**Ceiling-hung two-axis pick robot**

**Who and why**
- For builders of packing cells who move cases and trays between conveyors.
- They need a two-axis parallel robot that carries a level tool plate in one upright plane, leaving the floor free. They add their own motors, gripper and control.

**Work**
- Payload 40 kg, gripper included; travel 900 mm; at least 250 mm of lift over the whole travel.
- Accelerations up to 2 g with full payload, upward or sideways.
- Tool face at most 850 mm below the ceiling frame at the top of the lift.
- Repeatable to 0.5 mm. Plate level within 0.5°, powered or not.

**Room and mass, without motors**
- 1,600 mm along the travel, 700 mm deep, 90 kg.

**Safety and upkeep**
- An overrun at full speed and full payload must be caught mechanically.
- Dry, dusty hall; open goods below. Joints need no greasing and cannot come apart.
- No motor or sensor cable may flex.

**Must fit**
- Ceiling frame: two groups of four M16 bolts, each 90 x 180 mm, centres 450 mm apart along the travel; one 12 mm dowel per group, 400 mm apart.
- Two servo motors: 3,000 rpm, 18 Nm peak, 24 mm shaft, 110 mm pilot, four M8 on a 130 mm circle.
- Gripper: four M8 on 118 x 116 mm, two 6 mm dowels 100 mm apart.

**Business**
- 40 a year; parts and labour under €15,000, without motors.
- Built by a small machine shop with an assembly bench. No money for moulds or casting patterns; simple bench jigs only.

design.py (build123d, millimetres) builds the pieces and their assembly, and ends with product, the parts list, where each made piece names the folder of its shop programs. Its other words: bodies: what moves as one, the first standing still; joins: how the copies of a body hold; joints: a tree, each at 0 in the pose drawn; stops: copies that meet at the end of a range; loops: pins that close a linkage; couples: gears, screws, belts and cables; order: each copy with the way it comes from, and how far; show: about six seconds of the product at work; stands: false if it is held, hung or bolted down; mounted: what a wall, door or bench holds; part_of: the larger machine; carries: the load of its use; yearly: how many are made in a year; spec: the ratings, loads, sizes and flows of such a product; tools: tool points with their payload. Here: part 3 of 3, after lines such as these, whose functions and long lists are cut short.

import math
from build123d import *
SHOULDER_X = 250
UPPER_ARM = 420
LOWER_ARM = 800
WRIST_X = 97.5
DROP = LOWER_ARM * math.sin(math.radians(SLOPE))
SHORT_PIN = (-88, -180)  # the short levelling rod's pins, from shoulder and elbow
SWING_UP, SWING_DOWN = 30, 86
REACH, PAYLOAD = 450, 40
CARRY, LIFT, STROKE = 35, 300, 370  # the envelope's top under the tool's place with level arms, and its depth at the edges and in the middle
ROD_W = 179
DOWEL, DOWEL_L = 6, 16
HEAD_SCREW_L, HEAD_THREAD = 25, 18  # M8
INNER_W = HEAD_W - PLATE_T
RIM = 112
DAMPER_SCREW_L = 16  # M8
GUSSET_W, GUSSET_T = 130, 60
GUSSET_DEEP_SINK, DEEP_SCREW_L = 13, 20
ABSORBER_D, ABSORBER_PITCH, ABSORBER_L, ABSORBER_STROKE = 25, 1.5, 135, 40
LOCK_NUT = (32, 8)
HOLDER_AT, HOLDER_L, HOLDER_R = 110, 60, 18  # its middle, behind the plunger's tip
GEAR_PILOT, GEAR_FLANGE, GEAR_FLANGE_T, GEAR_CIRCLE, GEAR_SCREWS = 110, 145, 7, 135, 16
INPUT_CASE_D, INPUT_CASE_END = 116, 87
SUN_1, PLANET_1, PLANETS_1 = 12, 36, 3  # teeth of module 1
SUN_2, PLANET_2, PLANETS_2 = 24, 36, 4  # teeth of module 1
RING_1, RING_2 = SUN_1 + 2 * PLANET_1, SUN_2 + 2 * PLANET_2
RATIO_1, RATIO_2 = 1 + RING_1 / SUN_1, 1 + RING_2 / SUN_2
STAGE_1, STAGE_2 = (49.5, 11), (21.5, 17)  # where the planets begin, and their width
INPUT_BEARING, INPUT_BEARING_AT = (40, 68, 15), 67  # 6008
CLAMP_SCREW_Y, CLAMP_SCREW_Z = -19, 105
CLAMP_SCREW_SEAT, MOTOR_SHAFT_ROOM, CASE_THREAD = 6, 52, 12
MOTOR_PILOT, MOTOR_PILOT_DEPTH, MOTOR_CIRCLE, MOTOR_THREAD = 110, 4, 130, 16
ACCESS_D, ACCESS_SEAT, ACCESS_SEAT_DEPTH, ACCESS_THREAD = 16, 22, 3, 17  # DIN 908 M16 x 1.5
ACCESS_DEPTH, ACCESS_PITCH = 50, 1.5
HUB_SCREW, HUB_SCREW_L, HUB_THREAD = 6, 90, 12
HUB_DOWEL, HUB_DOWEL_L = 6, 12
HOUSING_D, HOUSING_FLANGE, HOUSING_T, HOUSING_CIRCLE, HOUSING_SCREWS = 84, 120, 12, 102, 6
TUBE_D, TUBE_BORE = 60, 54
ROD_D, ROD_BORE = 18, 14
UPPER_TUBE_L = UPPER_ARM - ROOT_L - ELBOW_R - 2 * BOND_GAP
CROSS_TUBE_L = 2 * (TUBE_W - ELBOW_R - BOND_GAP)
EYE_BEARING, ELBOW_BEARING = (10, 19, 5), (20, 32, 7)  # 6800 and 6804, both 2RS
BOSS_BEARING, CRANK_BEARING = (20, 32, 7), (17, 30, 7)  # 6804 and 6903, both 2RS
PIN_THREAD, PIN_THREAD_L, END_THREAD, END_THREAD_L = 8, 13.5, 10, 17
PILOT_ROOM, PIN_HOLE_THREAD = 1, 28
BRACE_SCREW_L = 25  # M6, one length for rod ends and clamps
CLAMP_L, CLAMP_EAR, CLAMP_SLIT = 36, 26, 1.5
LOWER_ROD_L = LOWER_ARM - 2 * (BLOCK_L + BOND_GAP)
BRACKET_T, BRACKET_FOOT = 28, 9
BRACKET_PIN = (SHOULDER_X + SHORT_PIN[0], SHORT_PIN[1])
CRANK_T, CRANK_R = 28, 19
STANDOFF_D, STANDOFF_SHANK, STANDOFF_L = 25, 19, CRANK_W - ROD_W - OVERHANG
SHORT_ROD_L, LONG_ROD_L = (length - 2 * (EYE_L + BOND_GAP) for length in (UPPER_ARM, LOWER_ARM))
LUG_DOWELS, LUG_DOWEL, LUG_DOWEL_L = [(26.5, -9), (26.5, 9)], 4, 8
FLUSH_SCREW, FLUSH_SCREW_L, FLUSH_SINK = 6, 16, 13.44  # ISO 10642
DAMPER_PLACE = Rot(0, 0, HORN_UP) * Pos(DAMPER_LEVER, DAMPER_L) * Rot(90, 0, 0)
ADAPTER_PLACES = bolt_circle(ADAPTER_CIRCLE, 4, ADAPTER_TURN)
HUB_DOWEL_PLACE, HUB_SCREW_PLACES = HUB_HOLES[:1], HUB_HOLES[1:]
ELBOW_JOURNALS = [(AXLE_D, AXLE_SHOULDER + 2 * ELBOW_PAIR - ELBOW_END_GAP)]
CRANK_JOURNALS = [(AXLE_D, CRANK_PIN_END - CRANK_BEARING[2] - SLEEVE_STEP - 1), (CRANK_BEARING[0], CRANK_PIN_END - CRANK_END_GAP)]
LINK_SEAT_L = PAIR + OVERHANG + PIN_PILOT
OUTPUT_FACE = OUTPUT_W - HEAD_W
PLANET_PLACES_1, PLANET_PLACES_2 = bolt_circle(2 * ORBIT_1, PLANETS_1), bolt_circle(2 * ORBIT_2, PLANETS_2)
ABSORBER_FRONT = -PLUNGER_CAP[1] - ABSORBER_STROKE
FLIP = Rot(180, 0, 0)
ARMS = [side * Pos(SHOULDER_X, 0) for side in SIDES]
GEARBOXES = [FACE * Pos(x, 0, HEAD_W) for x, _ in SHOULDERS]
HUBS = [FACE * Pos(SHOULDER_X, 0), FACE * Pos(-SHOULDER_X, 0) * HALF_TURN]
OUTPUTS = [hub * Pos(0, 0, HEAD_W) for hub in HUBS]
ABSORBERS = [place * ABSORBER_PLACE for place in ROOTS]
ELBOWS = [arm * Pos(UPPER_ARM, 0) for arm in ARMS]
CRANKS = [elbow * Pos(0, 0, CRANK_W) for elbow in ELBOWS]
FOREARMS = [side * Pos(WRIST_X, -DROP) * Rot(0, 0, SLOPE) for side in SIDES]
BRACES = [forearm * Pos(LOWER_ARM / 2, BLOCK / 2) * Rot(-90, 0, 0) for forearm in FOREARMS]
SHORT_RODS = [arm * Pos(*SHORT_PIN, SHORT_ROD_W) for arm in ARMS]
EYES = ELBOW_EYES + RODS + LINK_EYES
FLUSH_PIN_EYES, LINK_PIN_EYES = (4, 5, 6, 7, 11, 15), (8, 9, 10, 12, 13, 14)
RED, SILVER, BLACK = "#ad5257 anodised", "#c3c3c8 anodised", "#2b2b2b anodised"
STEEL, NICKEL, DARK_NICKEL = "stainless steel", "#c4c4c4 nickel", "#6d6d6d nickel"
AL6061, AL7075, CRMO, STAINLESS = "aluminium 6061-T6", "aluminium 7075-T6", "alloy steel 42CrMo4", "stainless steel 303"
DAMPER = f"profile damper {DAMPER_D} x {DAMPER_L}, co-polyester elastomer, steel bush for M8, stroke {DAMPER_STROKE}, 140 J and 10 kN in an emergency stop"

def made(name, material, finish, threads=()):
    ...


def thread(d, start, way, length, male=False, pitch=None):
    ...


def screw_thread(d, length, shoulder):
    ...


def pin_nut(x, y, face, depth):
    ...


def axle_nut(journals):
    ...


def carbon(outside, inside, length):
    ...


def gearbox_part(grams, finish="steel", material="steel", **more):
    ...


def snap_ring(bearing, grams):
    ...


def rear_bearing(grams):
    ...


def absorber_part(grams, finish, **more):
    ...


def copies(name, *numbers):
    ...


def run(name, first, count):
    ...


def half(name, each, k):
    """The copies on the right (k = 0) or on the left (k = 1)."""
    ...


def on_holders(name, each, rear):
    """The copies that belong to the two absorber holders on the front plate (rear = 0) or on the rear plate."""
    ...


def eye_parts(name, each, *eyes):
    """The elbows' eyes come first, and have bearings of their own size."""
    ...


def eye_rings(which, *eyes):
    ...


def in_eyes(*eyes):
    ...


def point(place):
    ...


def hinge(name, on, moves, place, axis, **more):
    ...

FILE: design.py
def put(what, way=None, travel=40, **more):
    return {"put": [what] if isinstance(what, str) else what, **({"from": [round(v, 6) for v in way], "travel": travel} if way else {}), **more}


def pointing(place, axis=(0, 0, 1)):
    return (place * Pos(*axis)).position - place.position


def arm_angle(x, z):
    """How far the right upper arm is down, in degrees, with the tool x to the right and z below its place as drawn."""
    across, down = x + WRIST_X - SHOULDER_X, DROP + z
    reach = math.hypot(across, down)
    return round(math.degrees(math.atan2(down, across) - math.acos((UPPER_ARM**2 + reach**2 - LOWER_ARM**2) / (2 * UPPER_ARM * reach))), 1)


def tool_to(x, z, seconds):
    return {"move": {"right shoulder": arm_angle(x, z), "left shoulder": arm_angle(-x, z)}, "seconds": seconds}


FRONT, REAR, ABOVE, BELOW, RIGHT = Vector(0, -1, 0), Vector(0, 1, 0), Vector(0, 0, 1), Vector(0, 0, -1), Vector(1, 0, 0)
GEARBOX_PARTS = {"Gearbox flange": 1, "Ring gear": 1, "Input case": 1, "Output carrier": 1, "First carrier": 1, "Input shaft": 1, "First planet": PLANETS_1,
                 "Second planet": PLANETS_2, "Output bearing inner ring": 2, "Output bearing outer ring": 2, "Input bearing inner ring": 1, "Input bearing outer ring": 1,
                 "Output seal": 1, "Input seal": 1, "First needle cage": PLANETS_1, "Second needle cage": PLANETS_2, "Preload nut": 1, "Input circlip": 1, "Case O-ring": 1}
PLATE_HOLDERS = ((0, 3), (1, 2))
EYE_OWNERS = run("Elbow end", 1, 4) + run("Wrist end", 1, 4) + run("Link eye", 1, 8)
SPACERS = {eye: f"{name} spacer-{k + 1}" for name, eyes in (("Link", LINK_PIN_EYES), ("Wrist", FLUSH_PIN_EYES)) for k, eye in enumerate(eyes)}


def bearings_into(eye):
    """From its open side an eye gets its spacer, then the two bearings that shut this in, and its snap ring."""
    way = pointing(EYES[eye])
    return [*([put(SPACERS[eye], way, 25)] if eye in SPACERS else []),
            *(put(list(pair), way, 25) for pair in zip(eye_rings("inner", eye), eye_rings("outer", eye))), put(eye_parts("snap ring", 1, eye), way, 15)]


def wrist_pin_into(eye):
    n, way = FLUSH_PIN_EYES.index(eye) + 1, pointing(EYES[eye])
    return [put(f"Wrist pin-{n}", -way, 30), put(f"Wrist cap-{n}", way, 15), put(f"Wrist screw-{n}", way, 20)]


def holders_onto(rear):
    way = (REAR, FRONT)[rear]
    return [put(on_holders("Holder dowel", 2, rear), way, 15), *(put(f"@absorber {j + 1}", way, 20) for j in PLATE_HOLDERS[rear]), put(on_holders("Holder screw", 2, rear), way, 30)]


def hub_screws_into(k, rear):
    """The long screws come in between the torque shaft's flanges: the upper ones from above, the others from below."""
    frame, count = HUBS[k] * (FLIP, Pos())[rear], len(HUB_SCREW_PLACES)
    screws = list(zip(half("Hub screw", count, 2 * k + rear), HUB_SCREW_PLACES))
    return [put([screw for screw, (_, v) in screws if (v > 1) == (side > 0)], path=[list(pointing(frame) * (HUB_SCREW_L + 2)), list(pointing(frame, (0, side, 0)) * 2 * RIM)]) for side in (1, -1)]


bodies = {"head": ["Front plate-1"], "tool plate": ["Tool plate-1", *run("Lug", 1, 2), *run("Tall lug", 1, 2), *run("Lug screw", 1, 12), *run("Lug dowel", 1, 8), *run("Wrist pin", 1, 6),
                                                    *run("Wrist cap", 1, 6), *run("Wrist screw", 1, 6), *run("Wrist spacer", 1, 6), *eye_rings("inner", *FLUSH_PIN_EYES)]}
joints, loops, couples, stops, sub_assemblies = [], [], [], [], []
joins = [["Rating plate-1", "Front plate-1", "glue"], ["Datum stud-1", "Rear plate-1", "press"]]
joins += [[f"Lug dowel-{k}", "Tool plate-1", "press"] for k in range(1, 9)]
for eye, owner in enumerate(EYE_OWNERS):
    joins += [[ring, owner, "press"] for ring in eye_rings("outer", eye)] + [[ring, owner, "snap"] for ring in eye_parts("snap ring", 1, eye)]

for k, side in enumerate(("right", "left")):
    n, sign = k + 1, 1 - 2 * k
    axis, face, out = [0, sign, 0], FRONT * sign, RIGHT * sign
    arm, forearm, lever, short, long = (f"{side} {link}" for link in ("upper arm", "lower arm", "bell crank", "short rod", "long rod"))
    shoulder, carrier, motor = f"{side} shoulder", f"{side} first carrier", f"{side} input"
    roots, tubes, elbows, rods = (half(name, 2, k) for name in ("Arm root", "Upper tube", "Elbow", "Lower rod"))
    elbow_ends, wrist_ends, clamps, eyes = half("Elbow end", 2, k), half("Wrist end", 2, k), half("Brace clamp", 2, k), half("Link eye", 4, k)
    buffers, gussets, dampers, plungers = (half(name, 2, k) for name in ("Buffer", "Gusset", "Damper", "Plunger"))
    hub_dowels, guard, link = half("Hub dowel", 4, k), f"Rod guard-{n}", 8 + 4 * k
    crank_inners, crank_outers = ([f"{name} bearing {which} ring-{n}" for name in ("Crank", "Boss")] for which in ("inner", "outer"))
    axles, lugs = [f"Crank pin-{n}", f"Elbow pin-{n}"], [f"Lug-{n}", f"Tall lug-{n}"]

    bodies[arm] = [f"Torque shaft-{n}", *roots, *tubes, *elbows, f"Cross tube-{n}", *buffers, guard, *hub_dowels, *half("Hub screw", 22, k), f"Centring sleeve-{n}", f"Output carrier-{n}",
                   *half("Output bearing inner ring", 2, k), f"Preload nut-{n}", f"Stub axle-{n}", f"Rear bearing inner ring-{n}", f"Shaft circlip-{n}", *axles, f"Elbow screw-{n}",
                   f"Crank screw-{n}", f"Crank spacer-{n}", f"Inner sleeve-{n}", *crank_inners, *eye_rings("inner", 2 * k, 2 * k + 1)]
    bodies[forearm] = [*rods, *elbow_ends, *wrist_ends, *clamps, f"Brace-{n}", *half("Brace screw", 8, k), *half("Clamp screw", 4, k), *in_eyes(2 * k, 2 * k + 1, 2 * k + 4, 2 * k + 5)]
    bodies[lever] = [f"Bell crank-{n}", f"Standoff-{n}", *crank_outers, f"Crank snap ring-{n}", *run("Link pin", 3 * k + 2, 2), *run("Link spacer", 3 * k + 2, 2),
                     *eye_rings("inner", link + 1, link + 2)]
    bodies[short] = [f"Short rod-{n}", *eyes[:2], *in_eyes(link, link + 1)]
    bodies[long] = [f"Long rod-{n}", *eyes[2:], *in_eyes(link + 2, link + 3)]
    bodies[motor] = [f"Input shaft-{n}", f"Coupling screw-{n}", f"Input bearing inner ring-{n}"]
    bodies[carrier] = [f"First carrier-{n}"]

    # The stops bound each arm alone, and an arm has its whole swing while the other is 25 to 86 degrees down. No stop on a shoulder can bound a lift with both arms:
    # the controller must keep the tool at or under its height with level arms. 99 mm higher the long rods meet their rubber guards, ahead of any metal and of the braces.
    # Until the encoders have their zero, and in jogging, the motors are limited to 6 N m: that presses a rod on its guard with less than 1 kN, and it bears 1.2.
    joints += [
        hinge(shoulder, "head", arm, HUBS[k] * Pos(0, 0, INNER_W), axis, range=[-SWING_UP, SWING_DOWN], after={f"{('left', 'right')[k]} shoulder": 60}),
        hinge(f"{side} elbow", arm, forearm, ELBOWS[k], axis),
        hinge(lever, arm, lever, CRANKS[k], axis),
        hinge(short, "head", short, SHORT_RODS[k], axis),
        hinge(long, lever, long, EYES[link + 2], axis),
        hinge(motor, "head", motor, GEARBOXES[k] * Pos(0, 0, INPUT_BEARING_AT), axis),
        hinge(carrier, "head", carrier, GEARBOXES[k] * Pos(0, 0, STAGE_1[0]), axis),
    ]
    loops += [{"between": [short, lever], "at": point(EYES[link + 1]), "axis": axis}, {"between": [long, "tool plate"], "at": point(EYES[link + 3]), "axis": axis}]
    stops += [{"joint": shoulder, "at": -SWING_UP, "between": [roots[0], dampers[0]]}, {"joint": shoulder, "at": SWING_DOWN, "between": [tubes[0], plungers[0]]}]

    couples += [{"follows": motor, "drive": carrier, "ratio": RATIO_1, "between": [f"Input shaft-{n}", f"First planet-{PLANETS_1 * k + 1}"], "unit": True},
                {"follows": carrier, "drive": shoulder, "ratio": RATIO_2, "between": [f"First carrier-{n}", f"Second planet-{PLANETS_2 * k + 1}"], "unit": True}]
    for stage, on, drive, frame, places, z, ratio in (("First", carrier, carrier, GEARBOXES[k], PLANET_PLACES_1, STAGE_1[0], -RING_1 / PLANET_1),
                                                      ("Second", arm, shoulder, OUTPUTS[k], PLANET_PLACES_2, STAGE_2[0], -RING_2 / PLANET_2)):
        for j, (copy, at) in enumerate(zip(half(f"{stage} planet", len(places), k), places)):
            planet = f"{side} {stage.lower()} planet {j + 1}"
            bodies[planet] = [copy, copy.replace("planet", "needle cage")]
            joints.append(hinge(planet, on, planet, frame * Pos(*at, z), axis))
            couples.append({"follows": planet, "drive": drive, "ratio": ratio, "between": [copy, f"Ring gear-{n}"], "unit": True})

    joins += [[tube, end, "glue"] for tube, ends in (*zip(tubes, zip(roots, elbows)), (f"Cross tube-{n}", elbows), *zip(rods, zip(elbow_ends, wrist_ends)),
                                                    (f"Short rod-{n}", eyes[:2]), (f"Long rod-{n}", eyes[2:])) for end in ends]
    joins += [[buffer, root, "glue"] for buffer, root in zip(buffers, roots)] + [[guard, ("Output carrier-1", "Stub axle-2")[k], "press"]]
    joins += [[pin, roots[j // 2], "press"] for j, pin in enumerate(hub_dowels)] + [[pin, elbow, "press"] for pin, elbow in zip(axles, elbows)]
    joins += [[clamp, rod, "clamp"] for clamp, rod in zip(clamps, rods)] + [[ring, f"Bell crank-{n}", "press"] for ring in crank_outers]
    joins += [[f"Standoff-{n}", f"Bell crank-{n}", "press"], [f"Crank snap ring-{n}", f"Bell crank-{n}", "snap"],
              [f"Rear bearing inner ring-{n}", f"Stub axle-{n}", "press"], [f"Shaft circlip-{n}", f"Stub axle-{n}", "snap"]]
    joins += [[pin, ("Front plate-1", "Rear plate-1")[k], "press"] for pin in half("Wall dowel", 2, k) + half("Bracket dowel", 2, k) + on_holders("Holder dowel", 2, k)]
    joins += [[pin, f"Cross wall-{n}", "press"] for pin in half("Pad dowel", 2, k)]

    # Every tube is bonded in a jig, on whose pins and vees the fittings' bores and journals lie until the epoxy has cured: the pivots' distance to 0.05, and parallel to 0.05 degrees.
    # All 800 mm rods come from one jig; the upper arm's jig, which holds the torque shaft and both elbow pins, also takes the short rod.
    along = pointing(FOREARMS[k], (1, 0, 0))
    sub_assemblies += [
        *({"group": f"{side} gusset {j + 1}", "steps": [put(gussets[j]), put(dampers[j], face, GUSSET_T), put(f"Damper screw-{2 * k + j + 1}", pointing(ARMS[k] * DAMPER_PLACE), 60)]} for j in range(2)),
        *({"group": f"{side} elbow {j + 1}", "steps": [put(elbows[j]), put(axles[j], way, 220)]} for j, way in enumerate((-face, face))),
        {"group": f"{side} frame", "steps": [put(f"Cross tube-{n}"), put(f"@{side} elbow 1", face, 70), put(f"@{side} elbow 2", -face, 70), put(tubes, -out, 70)]},
        {"group": f"{side} front root", "steps": [put(roots[0]), put(hub_dowels[0], face, 15), put(hub_dowels[1], -face, 15), put(buffers[0], ABOVE, 15)]},
        {"group": f"{side} rear root", "steps": [put(roots[1]), put(hub_dowels[2], face, 15), put(hub_dowels[3], -face, 15), put(buffers[1], ABOVE, 15)]},
        {"group": arm, "steps": [
            put(f"Torque shaft-{n}"), put(f"@{side} front root", face, 20), put(f"@{side} rear root", -face, 20), put(f"@{side} frame", out, 100), put(f"Stub axle-{n}", REAR, 20),
            *([put(guard, REAR, 50)] if side == "left" else []),
            *hub_screws_into(k, 1), put([f"Rear bearing inner ring-{n}", f"Rear bearing outer ring-{n}"], REAR, 25), put(f"Shaft circlip-{n}", REAR, 10), put(f"Centring sleeve-{n}", FRONT, 75)]},
        *({"group": f"{side} rod {j + 1}", "steps": [put(rods[j]), put(clamps[j], along, LOWER_ARM / 2), put(elbow_ends[j], along, 45), put(wrist_ends[j], -along, 45),
                                                     *bearings_into(2 * k + j), *bearings_into(2 * k + j + 4), put(lugs[j], -out, 40), *wrist_pin_into(2 * k + j + 4)]} for j in range(2)),
        {"group": lever, "steps": [put(f"Bell crank-{n}"), put(f"Standoff-{n}", -face, 35), put([crank_inners[0], crank_outers[0]], -face, 60), put(f"Inner sleeve-{n}", -face, 50),
                                   put([crank_inners[1], crank_outers[1]], -face, 20), put(f"Crank snap ring-{n}", -face, 15)]},
        {"group": short, "steps": [put(f"Short rod-{n}"), put(eyes[0], -out, 45), put(eyes[1], out, 45), *bearings_into(link), *bearings_into(link + 1)]},
        {"group": long, "steps": [put(f"Long rod-{n}"), put(eyes[2], along, 45), put(eyes[3], -along, 45), *bearings_into(link + 2), *bearings_into(link + 3)]},
    ]

joints.append(hinge("right wrist", "right lower arm", "tool plate", FOREARMS[0], [0, 1, 0]))
loops.append({"between": ["left lower arm", "tool plate"], "at": point(FOREARMS[1]), "axis": [0, 1, 0]})

order = [
    *sub_assemblies,
    # Each absorber is screwed in until its tip stands 80 from the holder, and is locked.
    *({"group": f"absorber {n}", "steps": [put(f"Absorber holder-{n}"), put([f"Shock absorber-{n}", f"Plunger-{n}"], pointing(place), 120), put(f"Lock nut-{n}", -pointing(place), 60)]}
      for n, place in enumerate(ABSORBERS, 1)),
    {"group": "rear plate", "steps": [put("Rear plate-1"), put("Datum stud-1", FRONT, 20), put(half("Wall dowel", 2, 1), FRONT, 15), put(half("Bracket dowel", 2, 1), REAR, 15), *holders_onto(1)]},
    {"group": "tool plate", "steps": [put("Tool plate-1"), put(run("Lug dowel", 1, 8), ABOVE, 10)]},
    put("Front plate-1"), put("Rating plate-1", FRONT, 10), put(half("Wall dowel", 2, 0), REAR, 15), put(half("Bracket dowel", 2, 0), FRONT, 15), *holders_onto(0),
    *(put([copy for name, each in GEARBOX_PARTS.items() for copy in half(name, each, k)], FRONT, 60) for k in range(2)),
    put(run("Coupling screw", 1, 2), RIGHT, 80), put(run("Flange screw", 1, 2 * GEAR_SCREWS), FRONT, 120), put(run("Motor adapter", 1, 2), FRONT, 40), put(run("Adapter screw", 1, 8), FRONT, 60), put(run("Access plug", 1, 2), RIGHT, 20),
    put("Rod guard-1", REAR, 20), put("@right upper arm", REAR, 20), *hub_screws_into(0, 0), put("@left upper arm", REAR, 20), *hub_screws_into(1, 0),
    put(run("Cross wall", 1, 2), REAR, 20), put(half("Wall screw", 4, 0), FRONT, 40), put(run("Pad dowel", 1, 4), ABOVE, 15),
    *(put(f"@{side} gusset {j}", ABOVE, 100) for side in ("right", "left") for j in (1, 2)),
    put(half("Gusset screw", 2, 0), -RIGHT, 40), put(half("Gusset screw", 2, 1), RIGHT, 40),
    put("@rear plate", REAR, 30), put(half("Wall screw", 4, 1), REAR, 40), put(run("Bearing housing", 1, 2), REAR, 30), put(run("Housing screw", 1, 2 * HOUSING_SCREWS), REAR, 30),
    put(["Right pad-1", "Left pad-1"], ABOVE, 30), put(run("Pad screw", 1, 18) + run("Deep pad screw", 1, 2), ABOVE, 45), put(run("Ear screw", 1, 6), REAR, 40),
]
for k, side in enumerate(("right", "left")):
    n, face = k + 1, FRONT * (1 - 2 * k)
    order += [
        put(half("Blanking screw", 2, k), face, 20), put(f"Levelling bracket-{n}", path=[list(face * 10), list(BELOW * 100)]), put(half("Bracket screw", 4, k), face, 60),
        put(f"@{side} rod 2", -face, 30), put(f"Elbow screw-{n}", -face, 30),
        put(f"@{side} rod 1", face, 85), put(f"Crank spacer-{n}", face, 65), put(f"@{side} bell crank", face, 60), put(f"Crank screw-{n}", face, 25),
        put(f"@{side} short rod", face, 20), put(copies("Link pin", 3 * k + 1, 3 * k + 2), face, 50),
    ]
# The rods swing freely, so each lug in turn is set on its two dowels and screwed.
order += [put("@tool plate", BELOW, 20), put(run("Lug screw", 1, 12), BELOW, 30)]
for k, side in enumerate(("right", "left")):
    n, face = k + 1, FRONT * (1 - 2 * k)
    order += [
        # The brace goes on once both rods are pinned, so that the play in its holes takes up their spacing.
        put(f"Brace-{n}", path=[list(pointing(BRACES[k]) * 20), list(pointing(FOREARMS[k], (-40, 0, 0))), list(-face * 3 * ROD_W)]),
        put(half("Brace screw", 8, k), pointing(BRACES[k]), 200), put(half("Clamp screw", 4, k), pointing(BRACES[k]), 60),
        put(f"@{side} long rod", path=[list(ABOVE * 40), list(pointing(FOREARMS[k], (LOWER_ARM + 200, 0, 0)))]), put(f"Link pin-{3 * k + 3}", -face, 45),
        *wrist_pin_into(11 + 4 * k),
    ]

# Link pins and end screws are drawn to 8 kN (M8 11 N m, M10 14 N m). Flange and wrist screws are class 10.9 (7 and 9 N m); clamp screws take 2 N m, to spare the carbon.
# Hub screws are class 12.9 (16 N m), and hold 750 N m by friction.

# Electrics: none on the mechanism. The buyer's two servo motors (400 V, about 4 kW, 3,000 rpm, limited to 18 N m, of which rotor and input shaft take up to 3,
# with a 24 V brake of 15 N m and an absolute encoder) go on the adapters, and are cabled from the buyer's cabinet. With 40 kg a shoulder needs 180 N m to hold,
# and 560 N m at 2 g, which is for single moves and for stopping; in steady picking the controller keeps to 460 N m, the gearbox's peak over a shock factor of 1.3.
# The motors and their brakes hold the arms; without them the arms sink onto their shock absorbers, unless the two 12 mm pins from the box lock them level.
product = {
    "name": "Two-axis parallel pick robot, 900 mm, 40 kg",
    "yearly": 40,
    "pieces": {
        **made("Front plate", AL6061, RED), **made("Rear plate", AL6061, RED), **made("Cross wall", AL6061, RED), **made("Right pad", AL6061, RED), **made("Left pad", AL6061, RED),
        **made("Gusset", AL6061, RED), **made("Rating plate", "aluminium 5052-H32", "#151515 anodised"), **made("Datum stud", STAINLESS, STEEL), **made("Motor adapter", AL6061, SILVER),
        **made("Bearing housing", AL6061, SILVER), **made("Levelling bracket", AL6061, SILVER, pin_nut(*BRACKET_PIN, BRACKET_FOOT + BRACKET_T, BRACKET_T)),
        **made("Torque shaft", CRMO, DARK_NICKEL), **made("Stub axle", CRMO, DARK_NICKEL), **made("Arm root", AL7075, SILVER),
        **made("Centring sleeve", AL6061, SILVER),
        **made("Buffer", "rubber NBR", "#5c1014 rubber"),  # 90 Shore A
        **made("Absorber holder", AL6061, RED, [thread(ABSORBER_D, (0, 0, HOLDER_L / 2), (0, 0, -1), HOLDER_L, pitch=ABSORBER_PITCH)]),
        **made("Elbow", AL7075, SILVER), **made("Elbow end", AL7075, BLACK), **made("Wrist end", AL7075, BLACK), **made("Link eye", AL7075, BLACK),
        **made("Brace clamp", AL7075, BLACK),
        **made("Brace", AL7075, "#8c8c8a anodised"),
        **made("Bell crank", AL7075, SILVER, pin_nut(*SHORT_PIN, CRANK_T, CRANK_T)), **made("Standoff", AL7075, "#858585 anodised", pin_nut(0, 0, STANDOFF_L, PIN_HOLE_THREAD)),
        **made("Link pin", CRMO, NICKEL, screw_thread(PIN_THREAD, PIN_THREAD_L, -LINK_SEAT_L)), **made("Wrist pin", CRMO, NICKEL), **made("Wrist cap", CRMO, NICKEL),
        **made("Elbow pin", CRMO, NICKEL, axle_nut(ELBOW_JOURNALS)), **made("Elbow screw", CRMO, NICKEL, screw_thread(END_THREAD, END_THREAD_L, 0)),
        **made("Crank pin", CRMO, NICKEL, axle_nut(CRANK_JOURNALS)), **made("Crank screw", CRMO, NICKEL, screw_thread(END_THREAD, END_THREAD_L, 0)),
        **made("Wrist spacer", CRMO, NICKEL), **made("Link spacer", CRMO, NICKEL), **made("Crank spacer", CRMO, NICKEL),
        **made("Inner sleeve", AL7075, SILVER), **made("Tool plate", AL7075, RED), **made("Lug", AL7075, SILVER), **made("Tall lug", AL7075, SILVER),
        **made("Rod guard", "rubber NBR", "black rubber"),  # 70 Shore A
        "Damper": {"bought": DAMPER, "material": "TPE", "finish": "black rubber", "grams": 45},
        "Shock absorber": absorber_part(340, "blackened steel", threads=[thread(ABSORBER_D, (0, 0, ABSORBER_FRONT), (0, 0, -1), ABSORBER_L, True, ABSORBER_PITCH)]),
        "Plunger": absorber_part(90, "blackened steel"),
        "Lock nut": {"bought": f"lock nut M{ABSORBER_D}x{ABSORBER_PITCH} for shock absorbers, {LOCK_NUT[0]} across flats", "material": "mild steel S235", "finish": "blackened steel", "grams": 25,
                     "threads": [thread(ABSORBER_D, (0, 0, 0), (0, 0, 1), LOCK_NUT[1], pitch=ABSORBER_PITCH)]},
        "Upper tube": carbon(TUBE_D, TUBE_BORE, UPPER_TUBE_L), "Cross tube": carbon(TUBE_D, TUBE_BORE, CROSS_TUBE_L), "Lower rod": carbon(ROD_D, ROD_BORE, LOWER_ROD_L),
        "Short rod": carbon(ROD_D, ROD_BORE, SHORT_ROD_L), "Long rod": carbon(ROD_D, ROD_BORE, LONG_ROD_L),
        "Gearbox flange": gearbox_part(840, "#757775 steel"), "Ring gear": gearbox_part(1330, "blackened steel"),
        "Input case": gearbox_part(590, SILVER, "aluminium", threads=[thread(5, (*at, INPUT_CASE_END), (0, 0, -1), CASE_THREAD) for at in ADAPTER_PLACES]),
        "Output carrier": gearbox_part(2230, threads=[thread(HUB_SCREW, (*at, OUTPUT_FACE), (0, 0, 1), HUB_THREAD) for at in HUB_SCREW_PLACES]),
        "First carrier": gearbox_part(270), "First planet": gearbox_part(65), "Second planet": gearbox_part(100),
        "First needle cage": gearbox_part(5), "Second needle cage": gearbox_part(8), "Preload nut": gearbox_part(45), "Input circlip": gearbox_part(20, "blackened steel", "spring steel"),
        "Case O-ring": gearbox_part(3, "black rubber", "rubber FKM"),
        "Input shaft": gearbox_part(550, "#8c8c8c steel", threads=[thread(6, (-CLAMP_SLIT / 2, CLAMP_SCREW_Y, CLAMP_SCREW_Z), (-1, 0, 0), 17)]),
        "Output bearing inner ring": gearbox_part(55), "Output bearing outer ring": gearbox_part(95), "Input bearing inner ring": gearbox_part(65), "Input bearing outer ring": gearbox_part(125),
        "Output seal": gearbox_part(25, "black rubber", "rubber FKM"), "Input seal": gearbox_part(15, "black rubber", "rubber FKM"), "Coupling screw": {"bought": "ISO4762 M6x20"},
        # All these bearings are the sealed kind, greased for life
        "Eye bearing inner ring": {"bought": "BEARING 6800"}, "Eye bearing outer ring": {"bought": "BEARING 6800"},
        "Elbow bearing inner ring": {"bought": "BEARING 6804"}, "Elbow bearing outer ring": {"bought": "BEARING 6804"},
        "Crank bearing inner ring": {"bought": "BEARING 6903"}, "Crank bearing outer ring": {"bought": "BEARING 6903"},
        "Boss bearing inner ring": {"bought": "BEARING 6804"}, "Boss bearing outer ring": {"bought": "BEARING 6804"},
        "Rear bearing inner ring": rear_bearing(90), "Rear bearing outer ring": rear_bearing(260),
        "Eye snap ring": snap_ring(EYE_BEARING, 0.7), "Elbow snap ring": snap_ring(ELBOW_BEARING, 1.3), "Crank snap ring": snap_ring(BOSS_BEARING, 1.3),
        "Shaft circlip": {"bought": "shaft circlip DIN 471 30 x 1.5, groove 28.6 x 1.6", "material": "spring steel", "finish": "blackened steel", "grams": 3.2},
        **{name: {"bought": f"ISO4762 M8x{HEAD_SCREW_L}", "finish": "zinc steel"} for name in ("Wall screw", "Pad screw", "Ear screw", "Gusset screw", "Bracket screw", "Holder screw")},
        "Deep pad screw": {"bought": f"ISO4762 M8x{DEEP_SCREW_L}", "finish": "zinc steel"}, "Damper screw": {"bought": f"ISO4762 M8x{DAMPER_SCREW_L}", "finish": "zinc steel"},
        "Hub screw": {"bought": f"ISO4762 M{HUB_SCREW}x{HUB_SCREW_L}"}, "Flange screw": {"bought": "ISO4762 M5x16", "finish": "zinc steel"},
        "Lug screw": {"bought": "ISO4762 M5x16", "finish": "zinc steel"}, "Adapter screw": {"bought": "ISO4762 M5x25"}, "Housing screw": {"bought": "ISO4762 M6x25", "finish": "zinc steel"},
        "Blanking screw": {"bought": "ISO7380 M5x10", "finish": STEEL}, **{name: {"bought": f"ISO4762 M6x{BRACE_SCREW_L}", "finish": STEEL} for name in ("Brace screw", "Clamp screw")},
        **{name: {"bought": f"ISO2338 {DOWEL}x{DOWEL_L}"} for name in ("Wall dowel", "Pad dowel", "Bracket dowel", "Holder dowel")},
        "Hub dowel": {"bought": f"ISO2338 {HUB_DOWEL}x{HUB_DOWEL_L}"}, "Lug dowel": {"bought": f"ISO2338 {LUG_DOWEL}x{LUG_DOWEL_L}"},
        "Wrist screw": {"bought": f"ISO10642 M{FLUSH_SCREW}x{FLUSH_SCREW_L}", "finish": "zinc steel"},
        "Access plug": {"bought": "screw plug DIN908 M16x1.5, steel, hexagon socket 8", "material": "mild steel S235", "finish": "zinc steel", "grams": 22,
                        "threads": [thread(ACCESS_D, (0, 0, 0), (0, 0, -1), 12, True, ACCESS_PITCH)]},
    },
    "bodies": bodies,
    "joins": joins,
    "joints": joints,
    "loops": loops,
    "couples": couples,
    "stops": stops,
    "order": order,
    "show": [tool_to(-REACH, CARRY, 1), tool_to(-REACH, CARRY + LIFT, 0.6), tool_to(-REACH, CARRY, 0.6), tool_to(0, CARRY, 0.6), tool_to(REACH, CARRY, 0.6),
             tool_to(REACH, CARRY + LIFT, 0.6), tool_to(REACH, CARRY, 0.6), tool_to(0, CARRY + STROKE, 0.8), tool_to(0, 0, 0.8)],
    "tools": [{"on": "Tool plate-1", "at": [0, 0, 0], "payload_kg": PAYLOAD}],
    "carries": [{"on": ["Tool plate-1"], "newtons": 10 * PAYLOAD}],
    "stands": False,
    "part_of": "pick and place cell",
    "mounted": ["Right pad-1", "Left pad-1"],
    "spec": {
        "grams": 75000,
        "mates": [["Motor adapter-1", f"PCD {MOTOR_CIRCLE}"], ["Motor adapter-2", f"PCD {MOTOR_CIRCLE}"], ["Right pad-1", "M16"], ["Left pad-1", "M16"], ["Tool plate-1", "M8"]],
        "loads": [{"on": "Tool plate-1", "newtons": 30 * PAYLOAD, "way": [0, 0, -1]}, {"on": "Tool plate-1", "newtons": 20 * PAYLOAD, "way": [1, 0, 0]}],  # at 2 g, up and sideways
    },
}
